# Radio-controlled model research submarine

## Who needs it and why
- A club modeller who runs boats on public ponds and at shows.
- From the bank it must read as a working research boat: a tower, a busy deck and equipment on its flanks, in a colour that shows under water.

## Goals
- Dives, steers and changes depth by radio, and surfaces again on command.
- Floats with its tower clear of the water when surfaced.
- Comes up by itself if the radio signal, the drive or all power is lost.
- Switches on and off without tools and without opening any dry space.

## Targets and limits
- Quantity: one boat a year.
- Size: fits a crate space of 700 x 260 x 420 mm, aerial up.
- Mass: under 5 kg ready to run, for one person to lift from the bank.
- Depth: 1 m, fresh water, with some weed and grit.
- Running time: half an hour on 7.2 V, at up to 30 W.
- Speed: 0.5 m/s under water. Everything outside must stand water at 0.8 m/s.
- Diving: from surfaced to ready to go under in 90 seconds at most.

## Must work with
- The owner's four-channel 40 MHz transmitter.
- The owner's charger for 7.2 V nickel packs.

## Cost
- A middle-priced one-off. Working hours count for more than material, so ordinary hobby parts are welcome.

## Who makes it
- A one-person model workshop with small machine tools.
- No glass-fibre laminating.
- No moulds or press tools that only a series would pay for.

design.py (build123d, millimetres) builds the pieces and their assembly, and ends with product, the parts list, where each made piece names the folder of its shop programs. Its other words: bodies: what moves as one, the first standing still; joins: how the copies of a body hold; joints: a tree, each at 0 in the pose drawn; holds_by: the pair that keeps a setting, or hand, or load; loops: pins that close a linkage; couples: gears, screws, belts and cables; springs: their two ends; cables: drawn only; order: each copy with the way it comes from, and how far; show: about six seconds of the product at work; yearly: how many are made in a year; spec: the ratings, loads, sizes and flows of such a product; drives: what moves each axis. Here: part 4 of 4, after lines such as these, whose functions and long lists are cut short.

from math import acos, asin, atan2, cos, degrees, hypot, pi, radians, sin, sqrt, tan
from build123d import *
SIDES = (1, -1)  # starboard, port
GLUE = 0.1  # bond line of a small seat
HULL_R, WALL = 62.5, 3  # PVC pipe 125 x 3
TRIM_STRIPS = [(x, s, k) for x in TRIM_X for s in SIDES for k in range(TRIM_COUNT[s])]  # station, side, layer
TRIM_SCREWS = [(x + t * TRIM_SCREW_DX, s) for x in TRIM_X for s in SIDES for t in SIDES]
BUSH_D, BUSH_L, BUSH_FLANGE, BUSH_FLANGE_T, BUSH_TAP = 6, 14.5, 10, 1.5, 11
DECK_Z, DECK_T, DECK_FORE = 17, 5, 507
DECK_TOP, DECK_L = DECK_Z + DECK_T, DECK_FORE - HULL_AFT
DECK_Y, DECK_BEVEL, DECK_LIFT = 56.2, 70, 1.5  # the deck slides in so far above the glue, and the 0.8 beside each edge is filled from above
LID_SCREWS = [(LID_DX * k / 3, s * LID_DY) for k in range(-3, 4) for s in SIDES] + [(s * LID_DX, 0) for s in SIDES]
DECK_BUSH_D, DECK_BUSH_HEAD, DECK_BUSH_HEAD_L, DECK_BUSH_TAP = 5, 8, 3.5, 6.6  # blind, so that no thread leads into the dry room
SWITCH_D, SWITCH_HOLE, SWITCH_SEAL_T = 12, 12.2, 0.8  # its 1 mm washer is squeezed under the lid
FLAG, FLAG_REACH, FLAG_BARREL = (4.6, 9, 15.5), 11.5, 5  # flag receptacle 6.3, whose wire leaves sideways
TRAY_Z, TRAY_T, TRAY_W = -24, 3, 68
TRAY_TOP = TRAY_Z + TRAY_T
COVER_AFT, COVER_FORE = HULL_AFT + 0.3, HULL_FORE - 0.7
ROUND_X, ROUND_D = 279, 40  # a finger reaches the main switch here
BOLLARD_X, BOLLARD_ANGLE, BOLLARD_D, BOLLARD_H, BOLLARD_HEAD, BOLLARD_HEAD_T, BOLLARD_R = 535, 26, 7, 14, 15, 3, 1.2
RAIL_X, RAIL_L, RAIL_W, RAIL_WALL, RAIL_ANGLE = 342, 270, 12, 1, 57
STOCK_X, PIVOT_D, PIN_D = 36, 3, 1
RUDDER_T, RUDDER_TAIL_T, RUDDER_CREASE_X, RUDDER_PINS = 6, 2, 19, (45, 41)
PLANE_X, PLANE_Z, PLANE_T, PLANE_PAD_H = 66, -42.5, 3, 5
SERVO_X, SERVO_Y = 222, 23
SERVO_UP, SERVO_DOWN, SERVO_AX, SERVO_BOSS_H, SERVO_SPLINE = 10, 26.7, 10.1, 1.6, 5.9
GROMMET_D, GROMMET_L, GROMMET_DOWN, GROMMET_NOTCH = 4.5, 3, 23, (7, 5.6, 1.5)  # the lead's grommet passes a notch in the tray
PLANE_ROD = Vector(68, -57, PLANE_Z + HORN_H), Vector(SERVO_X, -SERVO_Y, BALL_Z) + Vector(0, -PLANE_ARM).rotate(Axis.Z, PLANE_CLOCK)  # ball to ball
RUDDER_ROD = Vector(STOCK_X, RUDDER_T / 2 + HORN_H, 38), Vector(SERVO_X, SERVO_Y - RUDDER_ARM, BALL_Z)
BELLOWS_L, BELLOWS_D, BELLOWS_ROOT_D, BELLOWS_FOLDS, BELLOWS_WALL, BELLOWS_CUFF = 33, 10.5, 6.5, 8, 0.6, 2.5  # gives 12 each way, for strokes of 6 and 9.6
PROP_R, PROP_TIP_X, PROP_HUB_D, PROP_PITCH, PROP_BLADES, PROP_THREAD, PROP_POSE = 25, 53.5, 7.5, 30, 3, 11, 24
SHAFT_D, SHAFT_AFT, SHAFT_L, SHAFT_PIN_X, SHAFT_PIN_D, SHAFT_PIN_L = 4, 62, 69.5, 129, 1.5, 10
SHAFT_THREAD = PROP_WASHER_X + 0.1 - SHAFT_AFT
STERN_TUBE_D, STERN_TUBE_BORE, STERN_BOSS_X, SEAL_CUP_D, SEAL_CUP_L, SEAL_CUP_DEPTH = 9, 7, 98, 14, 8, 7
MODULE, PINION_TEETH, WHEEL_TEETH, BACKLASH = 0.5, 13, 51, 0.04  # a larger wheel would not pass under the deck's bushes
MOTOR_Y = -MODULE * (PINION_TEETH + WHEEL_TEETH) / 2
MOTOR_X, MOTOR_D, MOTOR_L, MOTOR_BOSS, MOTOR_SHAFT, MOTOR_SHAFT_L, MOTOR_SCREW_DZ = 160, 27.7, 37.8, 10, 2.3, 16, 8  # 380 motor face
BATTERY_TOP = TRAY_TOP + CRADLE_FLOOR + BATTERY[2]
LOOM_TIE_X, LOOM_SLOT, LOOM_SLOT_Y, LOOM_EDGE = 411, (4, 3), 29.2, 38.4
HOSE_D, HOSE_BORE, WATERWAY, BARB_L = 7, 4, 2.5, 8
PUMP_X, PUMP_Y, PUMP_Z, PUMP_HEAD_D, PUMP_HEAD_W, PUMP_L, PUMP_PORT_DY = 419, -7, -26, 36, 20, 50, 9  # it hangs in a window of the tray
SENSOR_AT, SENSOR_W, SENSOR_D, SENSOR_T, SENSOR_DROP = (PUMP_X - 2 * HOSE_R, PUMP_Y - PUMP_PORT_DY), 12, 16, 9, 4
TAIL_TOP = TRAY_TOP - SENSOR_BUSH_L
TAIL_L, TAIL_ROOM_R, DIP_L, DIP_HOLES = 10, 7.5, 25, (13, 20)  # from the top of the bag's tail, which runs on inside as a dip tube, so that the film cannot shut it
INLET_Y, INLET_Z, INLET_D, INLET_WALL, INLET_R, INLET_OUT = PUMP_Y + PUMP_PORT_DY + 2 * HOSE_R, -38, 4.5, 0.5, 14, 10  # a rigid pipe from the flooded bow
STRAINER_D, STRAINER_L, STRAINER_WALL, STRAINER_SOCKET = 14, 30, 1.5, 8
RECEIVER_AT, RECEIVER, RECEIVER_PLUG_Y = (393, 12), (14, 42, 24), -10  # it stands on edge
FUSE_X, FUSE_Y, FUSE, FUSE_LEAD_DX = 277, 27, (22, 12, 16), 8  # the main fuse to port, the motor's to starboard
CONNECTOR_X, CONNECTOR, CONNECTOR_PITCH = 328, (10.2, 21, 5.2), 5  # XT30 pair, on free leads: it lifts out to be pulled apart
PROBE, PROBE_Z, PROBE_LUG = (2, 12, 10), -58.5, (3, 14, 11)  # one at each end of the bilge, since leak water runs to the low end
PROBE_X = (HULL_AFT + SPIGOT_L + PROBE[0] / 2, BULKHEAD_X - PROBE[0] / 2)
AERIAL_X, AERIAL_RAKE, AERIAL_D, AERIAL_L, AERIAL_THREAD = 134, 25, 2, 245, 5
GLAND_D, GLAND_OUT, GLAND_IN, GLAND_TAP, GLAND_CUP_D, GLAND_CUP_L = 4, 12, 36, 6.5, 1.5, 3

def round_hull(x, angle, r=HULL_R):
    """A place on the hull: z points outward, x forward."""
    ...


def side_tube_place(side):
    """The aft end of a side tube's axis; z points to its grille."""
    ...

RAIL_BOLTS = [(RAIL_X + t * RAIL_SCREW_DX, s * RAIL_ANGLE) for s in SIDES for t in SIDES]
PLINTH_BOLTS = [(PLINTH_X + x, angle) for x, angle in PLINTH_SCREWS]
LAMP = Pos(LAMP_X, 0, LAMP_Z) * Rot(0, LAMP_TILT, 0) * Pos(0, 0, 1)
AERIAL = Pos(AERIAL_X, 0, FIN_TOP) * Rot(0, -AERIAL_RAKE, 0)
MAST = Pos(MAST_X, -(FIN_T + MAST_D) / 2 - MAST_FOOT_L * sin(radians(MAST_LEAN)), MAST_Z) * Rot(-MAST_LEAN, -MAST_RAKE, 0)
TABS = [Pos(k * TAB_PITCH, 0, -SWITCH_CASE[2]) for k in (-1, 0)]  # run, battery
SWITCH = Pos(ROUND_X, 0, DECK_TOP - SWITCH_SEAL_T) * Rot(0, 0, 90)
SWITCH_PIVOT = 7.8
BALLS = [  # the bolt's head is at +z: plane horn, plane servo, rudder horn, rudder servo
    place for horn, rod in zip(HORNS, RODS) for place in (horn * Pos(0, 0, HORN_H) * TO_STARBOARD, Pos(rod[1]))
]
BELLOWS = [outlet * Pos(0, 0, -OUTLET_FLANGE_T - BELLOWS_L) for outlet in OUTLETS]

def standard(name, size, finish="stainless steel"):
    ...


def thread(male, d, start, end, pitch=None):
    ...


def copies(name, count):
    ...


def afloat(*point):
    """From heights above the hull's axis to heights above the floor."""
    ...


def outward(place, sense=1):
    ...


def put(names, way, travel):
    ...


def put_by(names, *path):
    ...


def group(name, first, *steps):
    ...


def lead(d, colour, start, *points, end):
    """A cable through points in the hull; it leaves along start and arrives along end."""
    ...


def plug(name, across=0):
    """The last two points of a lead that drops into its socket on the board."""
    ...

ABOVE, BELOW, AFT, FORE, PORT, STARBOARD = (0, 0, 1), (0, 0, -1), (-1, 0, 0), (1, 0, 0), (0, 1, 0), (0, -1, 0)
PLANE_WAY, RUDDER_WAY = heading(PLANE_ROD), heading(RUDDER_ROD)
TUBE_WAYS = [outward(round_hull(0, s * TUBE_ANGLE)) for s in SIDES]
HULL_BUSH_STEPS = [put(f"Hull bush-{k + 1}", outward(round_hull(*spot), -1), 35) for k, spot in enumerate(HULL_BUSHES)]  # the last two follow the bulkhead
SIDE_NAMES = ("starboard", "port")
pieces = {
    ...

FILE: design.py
    **standard("Horn screw", "TAPPING 2x6"), **standard("Link bolt", "ISO4762 M2x10"), **standard("Link nut", "ISO4032 M2"), **standard("Rod nut", "ISO4032 M2"),
    **standard("Arm screw", "ISO7045 M3x6"), **standard("Servo washer", "ISO7089 M3"), **standard("Servo screw", "ISO7045 M3x12"), **standard("Propeller nut", "ISO4035 M4"),
    **standard("Motor screw", "ISO4762 M2.5x8"), **standard("Tray screw", "ISO7045 M3x10"), **standard("Standoff screw", "ISO7045 M3x8"),
    **standard("Board screw", "ISO7045 M3x6"), **standard("Pump washer", "ISO7089 M2.5"), **standard("Pump screw", "ISO7045 M2.5x6"),
}
pieces["Propeller shaft"]["threads"] = [thread(True, SHAFT_D, [0, 0, 0], [0, 0, SHAFT_THREAD])]
pieces["Hull bush"]["threads"] = [thread(False, 3, [0, 0, 0], [0, 0, 1 - BUSH_TAP])]
pieces["Deck bush"]["threads"] = [thread(False, 3, [0, 0, DECK_T - GLUE], [0, 0, DECK_T - GLUE - DECK_BUSH_TAP + 0.8])]
pieces["Aerial"]["threads"] = [thread(True, AERIAL_D, [0, 0, 0], [0, 0, AERIAL_THREAD + 1])]
pieces["Aerial gland"]["threads"] = [thread(False, AERIAL_D, [0, 0, GLAND_OUT], [0, 0, GLAND_OUT - AERIAL_THREAD - 1])]

joins = [
    *[[name, "Hull pipe-1", "glue"] for name in ("Stern cone-1", "Bow-1", "Bulkhead-1", *copies("Frame", 3), *copies("Ledge", 2), *copies("Deck seam", 2), *copies("Hull bush", 6))],
    *[[ledge, name, "glue"] for ledge in copies("Ledge", 2) for name in ("Deck flange-1", "Bulkhead-1", "Stern cone-1", *copies("Frame", 3))],
    *[[name, "Stern cone-1", "glue"] for name in ("Deck flange-1", "Fin-1", "Skeg-1", "Stern tube-1", "Aerial gland-1", "Mast foot-1", *copies("Bellows spigot", 2))],
    *[[name, "Deck flange-1", "glue"] for name in (*copies("Deck seam", 2), *copies("Deck bush", len(LID_SCREWS)))],
    ["Pipe bead-1", "Inlet pipe-1", "solder"], ["Inlet pipe-1", "Bulkhead-1", "glue"], ["Inlet pipe-1", "Pipe stay-1", "glue"], ["Pipe stay-1", "Hull pipe-1", "glue"],
    ["Deck flange-1", "Bulkhead-1", "glue"], ["Aerial gland-1", "Fin-1", "glue"], ["Mast-1", "Mast foot-1", "glue"], ["Stay tie-1", "Mast-1", "tie"],
    ["Test port-1", "Lid-1", "glue"], ["Bow lamp-1", "Bow-1", "glue"], ["Cleat pin-1", "Cleat-1", "press"], ["Aerial cap-1", "Aerial-1", "press"],
    ["Cover insert-1", "Bow-1", "press"],  # knurled, and melted in
    ["Tower-1", "Cover-1", "glue"], ["Tower dome-1", "Tower-1", "glue"],
    *[[f"Bollard-{k}", "Cover-1", "glue"] for k in (1, 2)], *[[f"Post head-{k}", f"Post-{k}", "glue"] for k in (1, 2)],
    *[[f"{part}-{k + 1}", f"Side tube {side}-1", "glue"] for k, side in enumerate(SIDE_NAMES) for part in ("Grille", "Nose")],
    *[[name, "Hull pipe-1", "glue"] for name in copies("Saddle", 4)],
    *[[f"Extension {side}-1", f"Plane {side}-1", "glue"] for side in SIDE_NAMES],
    *[[name, seat, "glue"] for name, seat in zip([*copies("Pivot bush", 3), "Plane bush-1"], ["Fin-1"] * 2 + ["Skeg-1"] * 2)],
    *[[name, seat, "press"] for name in copies("Spring pin", 2) for seat in ("Rudder-1", "Rudder stock-1")],
    *[[f"Plane pin-{k + 1}", seat, "press"] for k, side in enumerate(SIDE_NAMES) for seat in (f"Plane {side}-1", "Plane shaft-1")],
    *[[name, "Seal housing-1", "press"] for name in copies("Lip seal", 2)], *[[name, "Stern tube-1", "glue"] for name in ("Shaft bush-1", "Thrust bush-1")],
    *[[name, "Motor mount-1", "press"] for name in copies("Gear bush", 2)],
    *[[f"Servo arm-{k}", f"Servo output-{k}", "press"] for k in (1, 2)],  # a spline of 25 teeth, held by the arm's screw
    ["Drive pin-1", "Propeller shaft-1", "press"],
    # Threads that turn or shake take a medium thread-locker, which their key or spanner undoes
    ["Set screw-1", "Collar-1", "glue"], ["Set screw-2", "Gear wheel-1", "glue"], ["Pinion screw-1", "Pinion-1", "glue"],
    *[[name, "Propeller shaft-1", "glue"] for name in ("Propeller nut-1", "Propeller-1")], *[[name, "Motor-1", "glue"] for name in copies("Motor screw", 2)],
    *[[nut, bolt, "glue"] for nut, bolt in zip(copies("Link nut", 4), copies("Link bolt", 4))],
    *[[f"Bellows clip-{k}", f"Bellows-{k}", "clamp"] for k in (1, 2)],
    *[[f"Bellows-{k}", f"Bellows spigot-{k}", "press"] for k in (1, 2)],
    *[[name, held, "tie"] for name in copies("Battery tie", 2) for held in ("Battery-1", "Battery cradle-1")],
    *[[name, "Equipment tray-1", "tie"] for name in copies("Loom tie", 2)],
    ["Battery socket-1", "Battery-1", "rests"], *[[name, "Main switch-1", "press"] for name in copies("Flag terminal", 2)],  # pushed on to its brass tabs
    # These sit on double-sided tape and peel off
    ["Speed controller-1", "Drive tray-1", "glue"], ["Leak probe-1", "Stern cone-1", "glue"], ["Leak probe-2", "Bulkhead-1", "glue"],
    *[[name, "Equipment tray-1", "glue"] for name in ("Receiver-1", "Fuse holder-1", "Motor fuse-1")],
    ["Inlet hose-1", "Inlet pipe-1", "press"], ["Inlet hose-1", "Pipe bead-1", "press"], ["Inlet hose-1", "Ballast pump-1", "press"], ["Outlet hose-1", "Ballast pump-1", "press"],
    ["Outlet hose-1", "Pressure switch-1", "press"], ["Ballast bag-1", "Pressure switch-1", "press"],
    *[[name, hose, "clamp"] for name, hose in zip(copies("Hose clip", 4), ["Outlet hose-1"] * 2 + ["Inlet hose-1"] * 2)],
    ["Bag clip-1", "Ballast bag-1", "clamp"], ["Strainer-1", "Inlet pipe-1", "press"],
]

order = [
    {"put": ["Hull pipe-1"]},
    *[put_by(f"Frame-{k}", (0, 0, 1.2), (run, 0, 0)) for k, run in ((2, -110), (1, -50), (3, 150))], put("Pipe stay-1", ABOVE, 20), *HULL_BUSH_STEPS[:4],
    # Each ledge is buttered, set on the frames' arms and held to the wall with spring clamps. The deck then slides in clear of the glue, and is lowered into it.
    *[put_by(name, (0, s * 12, 0), (0, 0, 40)) for name, s in zip(copies("Ledge", 2), SIDES)],
    group("deck", "Deck flange-1", put(copies("Deck bush", len(LID_SCREWS)), BELOW, 8)), put_by("@deck", (0, 0, DECK_LIFT), (-350, 0, 0)),
    group("inlet", "Inlet pipe-1", put("Pipe bead-1", ABOVE, 5)),
    group("bulkhead", "Bulkhead-1", put("@inlet", AFT, 22), put("Leak probe-2", AFT, 5)), put("@bulkhead", FORE, 135),
    *HULL_BUSH_STEPS[4:], {"put": copies("Deck seam", 2), "in_place": "poured"},
    group("stern tube", "Stern tube-1", put("Thrust bush-1", AFT, 10), put("Shaft bush-1", FORE, 17)),
    # The stock lines up the three bushes while they are bonded, and fin and skeg while these are bonded into the cone.
    group("fin", "Fin-1", put("Pivot bush-1", ABOVE, 5), put("Pivot bush-2", BELOW, 5)),
    group("skeg", "Skeg-1", put("Pivot bush-3", ABOVE, 5), put("Plane bush-1", PORT, 25)),
    group("rudder", "Rudder-1", put("Rudder stock-1", ABOVE, 115), put(copies("Spring pin", 2), STARBOARD, 8)),
    group("tail", "@rudder", put("@fin", ABOVE, 32), put("@skeg", BELOW, 12)),
    group(
        "stern", "Stern cone-1", put("@stern tube", FORE, 100), put("@tail", AFT, 95), put("Leak probe-1", FORE, 5),
        put("Bellows spigot-1", -PLANE_WAY, 12), put("Bellows spigot-2", -RUDDER_WAY, 12),
        put("Aerial gland-1", outward(AERIAL), 40), put("Mast foot-1", outward(MAST), 35),
    ),
    put("@stern", AFT, 15),
    group("bow", "Bow-1", put("Cover insert-1", ABOVE, 6), put("Bow lamp-1", outward(LAMP), 5)), put("@bow", FORE, 20),

    # Seals, shaft, coupling, gears and motor are put together on the bench, and go in and out as one.
    group(
        "shaft", "Seal housing-1", put("Lip seal-1", FORE, 32), put("Lip seal-2", FORE, 28), put("Thrust washer-1", FORE, 25), put("Housing ring-1", AFT, 6),
        put("Propeller shaft-1", AFT, 35), put("Collar-1", FORE, 22), put("Set screw-1", ABOVE, 8), put("Drive pin-1", ABOVE, 15),
    ),
    group("motor", ["Motor-1", "Motor shaft-1"], put("Pinion-1", AFT, 12), put("Pinion screw-1", ABOVE, 5)),
    group(
        "drive", "Motor mount-1", put("Gear bush-1", AFT, 7), put("Gear bush-2", FORE, 7), put("Gear wheel-1", ABOVE, 30), put("Cup shaft-1", AFT, 25),
        put("Set screw-2", ABOVE, 6), put("@motor", FORE, 20), put(copies("Motor screw", 2), AFT, 28), put("@shaft", AFT, 15), put(copies("Housing screw", 2), AFT, 10),
        put("Drive tray-1", BELOW, 5), put(copies("Mount screw", 2), BELOW, 10), put("Speed controller-1", ABOVE, 10),
    ),
    put_by("@drive", (127, 0, 0), (0, 0, 80)), put("Tray washer-1", ABOVE, 60), put("Tray screw-1", ABOVE, 60),
    *[put_by(name, (-run, 0, 0), (0, -35, 0)) for name, run in (("Propeller washer-1", 13), ("Propeller nut-1", 12), ("Propeller-1", 10))],

    put(["Servo-1", "Servo output-1"], ABOVE, 80), put(["Servo-2", "Servo output-2"], ABOVE, 80),
    put(copies("Servo washer", 8), ABOVE, 10), put(copies("Servo screw", 8), ABOVE, 14),
    *[
        step for k, name in ((1, "plane arm"), (2, "rudder arm")) for step in (
            group(name, f"Servo arm-{k}", put([f"Link ball-{2 * k}", f"Link eye-{2 * k}"], ABOVE, 10), put(f"Link bolt-{2 * k}", ABOVE, 15), put(f"Link nut-{2 * k}", BELOW, 10)),
            put_by(f"@{name}", (0, 0, 8), (0, 5, 0), (0, 0, 60)), put(f"Arm screw-{k}", ABOVE, 40),
        )
    ],
    group("plane rod", "Plane rod-1", put("Rod nut-2", PLANE_WAY, 12)), put("@plane rod", -PLANE_WAY, 110),
    group("rudder rod", "Rudder rod-1", put("Rod nut-4", RUDDER_WAY, 12)), put("@rudder rod", -RUDDER_WAY, 130),
    group("plane bellows", "Bellows-1", put("Bellows clip-1", PLANE_WAY, 6), put("Cuff clip-1", -PLANE_WAY, 4)), put("@plane bellows", -PLANE_WAY, 48),
    group("rudder bellows", "Bellows-2", put("Bellows clip-2", RUDDER_WAY, 6), put("Cuff clip-2", -RUDDER_WAY, 4)), put("@rudder bellows", -RUDDER_WAY, 52),
    put("Rod nut-1", -PLANE_WAY, 12), put("Rod nut-3", -RUDDER_WAY, 12),
    put("Horn-2", PORT, 20), put(["Horn screw-3", "Horn screw-4"], PORT, 7), put("Plane shaft-1", PORT, 50),
    group("starboard plane", "Plane starboard-1", put("Extension starboard-1", BELOW, 5), put("Horn-1", ABOVE, 5), put(copies("Horn screw", 2), ABOVE, 7)),
    group("port plane", "Plane port-1", put("Extension port-1", BELOW, 5)),
    put("@starboard plane", STARBOARD, 27), put("@port plane", PORT, 27), put(copies("Plane pin", 2), BELOW, 11),
    put(["Link ball-1", "Link eye-1"], -PLANE_WAY, 10), put(["Link ball-3", "Link eye-3"], -RUDDER_WAY, 10),
    *[step for k in (0, 2) for step in (put(f"Link bolt-{k + 1}", outward(BALLS[k]), 11), put(f"Link nut-{k + 1}", outward(BALLS[k], -1), 3.2))],

    # All joints from pump to bag are made and tried with water on the bench: the tail is pushed on to the rigid barb from the tray's open underside, and crimped.
    # The tray then goes in with the empty bag folded under it; only the inlet hose is fitted in the boat, from above, while pliers hold each clip open.
    group("outlet hose", "Outlet hose-1", put(["Hose clip-1", "Hose clip-2"], BELOW, 6)),
    group("bag", "Ballast bag-1", put("Bag clip-1", ABOVE, 6)),
    group(
        "equipment", "Equipment tray-1", put("Pressure switch-1", ABOVE, 15), put("Pressure switch nut-1", BELOW, 12),
        put(["Ballast pump-1", "Pump rotor-1"], ABOVE, 25), put(copies("Pump washer", 2), ABOVE, 8), put(copies("Pump screw", 2), ABOVE, 8), put("@outlet hose", ABOVE, 12),
        put("Battery cradle-1", ABOVE, 20), put(copies("Cradle screw", 2), ABOVE, 8), put("Receiver-1", ABOVE, 10), put(["Fuse holder-1", "Motor fuse-1"], ABOVE, 10),
        put(copies("Standoff", 4), ABOVE, 10), put(copies("Standoff screw", 4), BELOW, 10), put("Control board-1", ABOVE, 25), put(copies("Board screw", 4), ABOVE, 8),
        put("@bag", BELOW, 12),
    ),
    put("@equipment", ABOVE, 90), put(copies("Tray screw", 4)[1:], ABOVE, 10), {"put": copies("Loom tie", 2), "in_place": "tied"},
    group("inlet hose", "Inlet hose-1", put(["Hose clip-3", "Hose clip-4"], BELOW, 6)), put("@inlet hose", ABOVE, 12),
    put_by("Strainer-1", (STRAINER_SOCKET + 1, 0, 0), (0, 0, 70), (-20, 0, 0), (0, 0, 30)),  # with the cover off, it comes out this way to be rinsed
    put("Battery-1", ABOVE, 60), {"put": copies("Battery tie", 2), "in_place": "tied"}, put(["Battery socket-1", "Battery plug-1"], ABOVE, 10),

    put("Lid gasket-1", ABOVE, 30),
    group("switch", ["Main switch-1", "Switch lever-1"], put_by("Switch sealing washer-1", (0, 0, 13), (0, -2.5, 0), (0, 0, 25))),
    group(
        "lid", "Lid-1", put("Test port-1", BELOW, 8), put("Test port ring-1", ABOVE, 5), put("Test port screw-1", ABOVE, 8),
        put_by("@switch", (0, 0, -13), (0, 3, 0), (0, 0, -25)), put_by("Switch nut-1", (0, 0, 8), (0, -2.5, 0), (0, 0, 25)), put(copies("Flag terminal", 2), BELOW, 10),
    ),
    put("@lid", ABOVE, 60), put(copies("Lid screw", len(LID_SCREWS)), ABOVE, 12),
    group(
        "keel", "Keel-1", *[put(name, (0, -side, 0), 5) for name, (_, side, _) in zip(copies("Trim strip", len(TRIM_STRIPS)), TRIM_STRIPS)],
        *[put(name, (0, -side, 0), 14) for name, (_, side) in zip(copies("Trim screw", len(TRIM_SCREWS)), TRIM_SCREWS)],
    ),
    put("@keel", BELOW, 15), put(copies("Keel screw", 2), BELOW, 22),
    *[
        step for k, (side, way) in enumerate(zip(SIDE_NAMES, TUBE_WAYS)) for step in (
            put([f"Saddle-{k + 1}", f"Saddle-{k + 3}"], way, 8),
            group(f"{side} tube", f"Side tube {side}-1", put(f"Nose-{k + 1}", FORE, 16), put(f"Grille-{k + 1}", outward(side_tube_place(SIDES[k])), 5)),
            put(f"@{side} tube", way, 15), put_by(f"Tube screw-{k + 1}", Vector(way) * 20, (-20, 0, 0)),
            put(f"Tube stud-{k + 1}", way, 64), put(f"Tube nut-{k + 1}", way, 5),
        )
    ],
    group(
        "tower", "Tower-1", put("Hatch ring-1", ABOVE, 5), put("Hatch-1", ABOVE, 10), put("Hatch screw-1", BELOW, 10), put("Tower dome-1", ABOVE, 5),
    ),
    group(
        "cover", "Cover-1", put("@tower", ABOVE, 15), put(copies("Post", 2), ABOVE, 5), put(copies("Post screw", 2), BELOW, 10), put(copies("Post head", 2), ABOVE, 6),
        put("Deck frame-1", ABOVE, 5), *[put(f"Step rail-{k + 1}", outward(round_hull(0, s * RAIL_ANGLE)), 5) for k, s in enumerate(SIDES)],
        *[
            step for kind, spots in (("Deck frame", PLINTH_BOLTS), ("Rail", RAIL_BOLTS)) for k, spot in enumerate(spots)
            for step in (put(f"{kind} screw-{k + 1}", outward(round_hull(*spot)), 14), put(f"{kind} nut-{k + 1}", outward(round_hull(*spot), -1), 6))
        ],
        put("Cleat-1", ABOVE, 5), put(copies("Cleat screw", 2), ABOVE, 14), put("Cleat pin-1", STARBOARD, 13),
        *[put(f"Bollard-{k + 1}", outward(round_hull(0, s * BOLLARD_ANGLE)), 5) for k, s in enumerate(SIDES)],
    ),
    put_by("@cover", (7, 0, 0.5), (0, 0, 60)) | {"turn": {"at": afloat(COVER_AFT, 0, HULL_R), "axis": list(STARBOARD), "angle": 3}},
    put("Cover screw-1", ABOVE, 10),
    put("Mast-1", outward(MAST), 16), put("Aerial-1", outward(AERIAL), 8), put("Aerial cap-1", outward(AERIAL), 10), {"put": ["Stay tie-1"], "in_place": "tied"},
]

# Supply: battery 7.2 V 2.4 Ah, through its connector and the 10 A main fuse to the main switch, which cuts all drives, on 1.5 mm2 wire.
#   7.2 V, behind the 5 A motor fuse: speed controller (20 A), and from it the propeller motor (3.3 A). With 0.006 to 0.01 N m for seals and bushes, it draws 2.2 to 2.7 A
#     at full speed, and 3 A pulling away on a fresh pack. The controller holds starts, reversals and a fouled propeller to 3.5 A, which is 70% of the fuse,
#     and drives on when the propeller is free; only a short blows this fuse, and all that follows stays alive.
#   7.2 V, 3 A at most, taken ahead of the motor fuse and behind the board's own: socket "supply"; its bridge drives the pump (0.7 A) from socket "pump".
#   5 V, 2 A from the board's converter: receiver, plane servo and rudder servo (1 A stalled each), on their sockets.
#   The pack is charged outside the boat: with the lid off it is unplugged, freed from its releasable ties and lifted out. No lead reaches it in the shut hull, so no charging gas gathers there.
# Signals: the receiver's four channels, both leak probes (in parallel) and the pressure switch go to the board's processor, which gives the pulses for the
#   speed controller and both servos, and ends the plane servo's travel at +43 and -48 degrees, short of the planes' stops.
#   Without signal, on a leak or on a low battery it stops the motor, sets the planes to rise and empties the bag.
HEAVY, MEDIUM, LIGHT = 2.6, 1.6, 1.3  # 1.5 mm2, 0.5 mm2, and flat signal lead
PLUG_X, SOCKET_X = (CONNECTOR_X + s * CONNECTOR[1] / 2 for s in SIDES)
PLUS_Y, MINUS_Y = (s * CONNECTOR_PITCH / 2 for s in SIDES)
CONTACT_Z, LOOM_Z = BATTERY_TOP + CONNECTOR[2] / 2, TRAY_Z + TRAY_T / 2
RUN_TAB, BATTERY_TAB = ((SWITCH * tab * Pos(0, FLAG_REACH, FLAG_BARREL / 2 - FLAG[2])).position for tab in TABS)
MAIN_IN, MAIN_OUT, MOTOR_IN, MOTOR_OUT = ((FUSE_X + t * FUSE_LEAD_DX, s * FUSE_Y, TRAY_TOP + FUSE[2]) for s in SIDES for t in SIDES)
SERVO_LEAD_X, SERVO_LEAD_Z, RECEIVER_TOP = SERVO_X - SERVO_AX - GROMMET_L, TRAY_TOP - GROMMET_DOWN, TRAY_TOP + RECEIVER[2]


def tied(y, rise=0):
    """A lead's way through its loom tie."""
    return [(LOOM_TIE_X + s * 7, y, LOOM_Z + rise) for s in (-1, 0, 1)]


cables = [
    # Battery, connector, main fuse, switch, motor fuse, speed controller, and back; the loops at the switch let the lid rise far enough to pull off the flag terminals.
    *[lead(HEAVY, colour, (-1, 0, 0.4), (376, s * 11.5, BATTERY_TOP - 2.5), (360, s * 8, CONTACT_Z + 0.5), (PLUG_X, y, CONTACT_Z), end=AFT) for colour, s, y in zip(("red", "black"), SIDES, (PLUS_Y, MINUS_Y))],
    lead(HEAVY, "red", AFT, (SOCKET_X, PLUS_Y, CONTACT_Z), (305, 7, 10), (294, 19, 10.5), (286.5, 26, 3.5), MAIN_IN, end=BELOW),
    lead(HEAVY, "red", ABOVE, MAIN_OUT, (260, 26.5, 5.5), (248, 23, 6), (239.5, 14, 1), (242, 3.5, -7.5), (253, 0, -11.8), BATTERY_TAB, end=FORE),
    lead(HEAVY, "red", AFT, RUN_TAB, (256, -9.5, -11.3), (246.5, -12, -2.5), (250, -18, 8.5), (263, -22, 12.5), (278, -26, 8), MOTOR_IN, end=BELOW),
    lead(HEAVY, "red", ABOVE, MOTOR_OUT, (260, -28, 5), (248, -26, 5), (239, -16, 0), (234.5, -6, -8.5), (225, 1, -14.5), (212, 7, -15), (200, 8, -15), end=AFT),
    lead(HEAVY, "black", AFT, (SOCKET_X, MINUS_Y, CONTACT_Z), (304, -8, 10), (291, -17, 9.5), (280, -17.8, 0), (271, -16.5, -12.5), (262, -9.5, -18.6), (250, -4.5, -18.9), (228, 7.5, -18.8), (200, 10.5, -18.8), end=AFT),
    # Speed controller to motor.
    lead(2, "yellow", STARBOARD, (197, 6, -14), (200, -3, -10), (201, MOTOR_Y + 9, -0.2), end=ABOVE),
    lead(2, "blue", STARBOARD, (192, 6, -18), (198, -10, -18), (201.5, -21, -12), (201.5, MOTOR_Y - 9, -0.2), end=ABOVE),
    # Board supply, from the live side of the motor fuse, along the starboard side.
    lead(MEDIUM, "red", ABOVE, MOTOR_IN, (286.5, -33, 2.5), (292, -41, -2), (304, -42, -16), (330, -41, -21), *tied(-35), (430, -39.5, -18), (437, -42, -5), (440, -39.5, 6), (441.7, -32.5, 12.3), *plug("supply", -2), end=BELOW),
    lead(
        MEDIUM, "black", STARBOARD, (SOCKET_X + 2, -CONNECTOR[0] / 2, CONTACT_Z), (321, -21, 9.5), (325, -36, 5.5), (334, -43, -8), (355, -44, -20), *tied(-36.8),
        (431, -41.5, -19), (440, -44, -4), (442.5, -32, 14), *plug("supply", 2), end=BELOW,
    ),
    # Servos and speed controller, along the port side.
    lead(LIGHT, "orange", AFT, (SERVO_LEAD_X, SERVO_Y, SERVO_LEAD_Z), (206.5, 24, -43.5), (205.6, 27, -42.5), (207, 37, -34), (213, 41, -23), (230, 41, -21), (330, 41, -21), *tied(35, 0.7), (430, 39, -18), (438, 41, -5), (441, 32, 11), *plug("rudder"), end=BELOW),
    lead(
        LIGHT, "orange", AFT, (SERVO_LEAD_X, -SERVO_Y, SERVO_LEAD_Z), (206.5, -22, -44), (205.6, -18, -43.5), (206, 2, -40), (206.3, 26, -35), (207.5, 40, -28), (216, 43, -22), (230, 43, -21), (330, 43, -21), *tied(36.35, 0.7),
        (431, 41, -18), (440, 43, -5), (443.5, 34, 14), (442.5, 17, 14), *plug("planes"), end=BELOW,
    ),
    lead(LIGHT, "white", PORT, (180, 32, -15), (186, 43, -17), (206, 46, -21), (330, 45, -21), *tied(37.7, 0.7), (432, 43, -18), (443, 46, -4), (446.5, 34, 15), (444.5, 5, 15), *plug("controller"), end=BELOW),
    # Receiver, and the aerial's lead, which is soldered to the gland before the stern is bonded and keeps to the corner under the deck, beside the starboard ledge.
    *[
        lead(LIGHT, colour, ABOVE, (395, 2 + y, RECEIVER_TOP), (403, -2 + y / 2, 12), (419, -7 + y / 3, 14.5), (427, -11 + y * 0.7, 13.5), *plug("receiver", y), end=BELOW)
        for colour, y in (("black", -6.25), ("red", -3.75), ("grey", 2.5))
    ],
    lead(
        1.2, "green", outward(AERIAL, -1), (AERIAL * Pos(0, 0, -GLAND_IN)).position, (152, -8, 31), (151, -28, 19), (158, -42, 11), (182, -49, 10.5), (200, -51, 10.5), (352, -51, 10.5),
        (368, -43, 11), (378, -22, 12), (385, 6, 11), (389, 14, RECEIVER_TOP), end=BELOW,
    ),
    # Pump, pressure switch and both leak probes, two cores each.
    *[
        cable for s, colour in zip(SIDES, ("red", "black")) for cable in (
            lead(LIGHT, colour, FORE, (PUMP_X + PUMP_L, PUMP_Y + 3 * s, -17), (478, -7 + 3 * s, -9), (478, -6 + 2 * s, 5), (465, -4 + s, 13), (441, -1 + s, 13.5), *plug("pump", 1.25 * s), end=BELOW),
            lead(LIGHT, colour, ABOVE, (392, -26.5 + 2 * s, -2), (399, -26.5 + s, 7), (420, -25 + s, 12), (430, -12, 16 + s), (432, 2 + s, 14), *plug("pressure", 1.25 * s), end=BELOW),
            lead(
                LIGHT, colour, ABOVE, (PROBE_X[0], 2 * s, PROBE_Z + PROBE[2]), (172, 8 + 2 * s, -38 - s), (178, 30, -31 - s), (186, 40 + s, -21.5), (212, 45 + s, -18.5), (330, 45 + s, -18.5), *tied(36 + 0.7 * s, -0.7),
                (429, 41 + s, -19), (433, 42 + s, -4), (433, 32, 12 + s), *plug("leak", 1.25 * s), end=BELOW,
            ),
            lead(LIGHT, colour, ABOVE, (PROBE_X[1], 2 * s, PROBE_Z + PROBE[2]), (492, 6 + 2 * s, -20), (483, 14 + s, 6), (465, 17 + s, 13), (441, 18 + s, 13.5), *plug("leak", 1.25 * s), end=BELOW),
        )
    ],
]

product = {
    "name": "Radio-controlled model research submarine",
    "yearly": 1,
    "pieces": pieces,
    "bodies": {
        "hull": ["Hull pipe-1"],
        # The cup drives the shaft's pin with a little backlash, and each cuff clip crimps its bellows to the rod
        "propeller": ["Propeller shaft-1", "Propeller-1", "Propeller nut-1", "Propeller washer-1", "Collar-1", "Drive pin-1", "Cup shaft-1", "Gear wheel-1", *copies("Set screw", 2)],
        "motor rotor": ["Motor shaft-1", "Pinion-1", "Pinion screw-1"],
        "planes": ["Plane shaft-1", "Plane starboard-1", "Plane port-1", "Extension starboard-1", "Extension port-1", *copies("Plane pin", 2), "Horn-1", *copies("Horn screw", 2), "Link ball-1", "Link bolt-1", "Link nut-1"],
        "plane rod": ["Plane rod-1", "Link eye-1", "Link eye-2", "Rod nut-1", "Rod nut-2", "Cuff clip-1"],
        "plane servo arm": ["Servo output-1", "Servo arm-1", "Arm screw-1", "Link ball-2", "Link bolt-2", "Link nut-2"],
        "rudder": ["Rudder stock-1", "Rudder-1", *copies("Spring pin", 2), "Horn-2", "Horn screw-3", "Horn screw-4", "Link ball-3", "Link bolt-3", "Link nut-3"],
        "rudder rod": ["Rudder rod-1", "Link eye-3", "Link eye-4", "Rod nut-3", "Rod nut-4", "Cuff clip-2"],
        "rudder servo arm": ["Servo output-2", "Servo arm-2", "Arm screw-2", "Link ball-4", "Link bolt-4", "Link nut-4"],
        "pump rotor": ["Pump rotor-1"],
        "switch lever": ["Switch lever-1"],
    },
    "joins": joins,
    "joints": [
        {"name": "propeller", "type": "hinge", "on": "hull", "moves": "propeller", "at": afloat(STERN_BOSS_X, 0, 0), "axis": FORE},
        {"name": "motor", "type": "hinge", "on": "hull", "moves": "motor rotor", "at": afloat(MOTOR_X, MOTOR_Y, 0), "axis": FORE},
        {"name": "planes", "type": "hinge", "on": "hull", "moves": "planes", "at": afloat(PLANE_X, 0, PLANE_Z), "axis": PORT, "range": [-25, 25]},
        {"name": "plane servo", "type": "hinge", "on": "hull", "moves": "plane servo arm", "at": afloat(SERVO_X, -SERVO_Y, TRAY_TOP + SERVO_UP), "axis": ABOVE},
        {"name": "plane link", "type": "ball", "on": "plane servo arm", "moves": "plane rod", "at": afloat(PLANE_ROD[1]), "axis": list(PLANE_WAY)},
        {"name": "rudder", "type": "hinge", "on": "hull", "moves": "rudder", "at": afloat(STOCK_X, 0, 0), "axis": ABOVE, "range": [-35, 35]},
        {"name": "rudder servo", "type": "hinge", "on": "hull", "moves": "rudder servo arm", "at": afloat(SERVO_X, SERVO_Y, TRAY_TOP + SERVO_UP), "axis": ABOVE},
        {"name": "rudder link", "type": "ball", "on": "rudder servo arm", "moves": "rudder rod", "at": afloat(RUDDER_ROD[1]), "axis": list(RUDDER_WAY)},
        {"name": "pump", "type": "hinge", "on": "hull", "moves": "pump rotor", "at": afloat(PUMP_X, PUMP_Y, PUMP_Z), "axis": FORE},
        {"name": "main switch", "type": "hinge", "on": "hull", "moves": "switch lever", "at": afloat(ROUND_X, 0, DECK_TOP - SWITCH_SEAL_T + SWITCH_PIVOT), "axis": AFT, "range": [0, 26], "holds_by": ["Switch lever-1", "Main switch-1"]},
    ],
    "loops": [
        {"between": ["plane rod", "planes"], "type": "ball", "at": afloat(PLANE_ROD[0]), "axis": list(PLANE_WAY)},
        {"between": ["rudder rod", "rudder"], "type": "ball", "at": afloat(RUDDER_ROD[0]), "axis": list(RUDDER_WAY)},
    ],
    "couples": [{"follows": "motor", "drive": "propeller", "ratio": -WHEEL_TEETH / PINION_TEETH, "between": ["Pinion-1", "Gear wheel-1"]}],
    "springs": [  # the bellows only seal and follow their rods; they return nothing
        {"copy": f"Bellows-{k + 1}", "from": ["hull", afloat((place * Pos(0, 0, BELLOWS_L)).position)], "to": [rod, afloat(place.position)]}
        for k, (place, rod) in enumerate(zip(BELLOWS, ("plane rod", "rudder rod")))
    ],
    "drives": [  # for planes and rudder, the least torque that the linkage gives over the range
        {"joint": "propeller", "by": ["Motor-1", "Motor shaft-1"], "rated": 0.044, "peak": 0.047, "speed": 22800},  # the peak is the controller's limit
        {"joint": "planes", "by": ["Servo-1", "Servo output-1"], "rated": 0.21, "peak": 0.66, "speed": 165},
        {"joint": "rudder", "by": ["Servo-2", "Servo output-2"], "rated": 0.17, "peak": 0.5, "speed": 215},
        {"joint": "pump", "by": ["Ballast pump-1", "Pump rotor-1"], "rated": 0.05, "peak": 0.15, "speed": 1800},
    ],
    "cables": cables,
    "order": order,
    "show": [
        {"move": {"propeller": -720, "pump": 720, "planes": 25}, "seconds": 1.5, "steady": True},
        {"move": {"propeller": -1440, "rudder": 35, "planes": 0}, "seconds": 1.5, "steady": True},
        {"move": {"propeller": -2160, "rudder": -35}, "seconds": 1.5, "steady": True},
        {"move": {"propeller": -2880, "pump": 0, "rudder": 0, "planes": -25}, "seconds": 1.5, "steady": True},
        {"move": {"propeller": -3240, "planes": 0}, "seconds": 0.75, "steady": True},
    ],
    "spec": {
        "grams": 3900,
        "volts": 7.2, "watts": 30, "run_hours": 0.5,
        "loads": [  # the water at 0.8 m/s
            *[{"on": f"Plane {side}-1", "newtons": 2, "way": ABOVE, "at": afloat(PLANE_X - 10, -s * 45, PLANE_Z)} for s, side in zip(SIDES, SIDE_NAMES)],
            {"on": "Rudder-1", "newtons": 2, "way": PORT, "at": afloat(RUDDER_CREASE_X, 0, 0)},
            {"on": "Propeller-1", "newtons": 6, "way": FORE, "at": afloat(PROP_TIP_X, 0, 0)},
        ],
        "flows": [{"of": "water", "bar": 0.2, "in": afloat(DECK_FORE + INLET_OUT - 3, INLET_Y, INLET_Z), "out": afloat(*SENSOR_AT, TAIL_TOP - TAIL_L), "bore": WATERWAY}],
    },
}
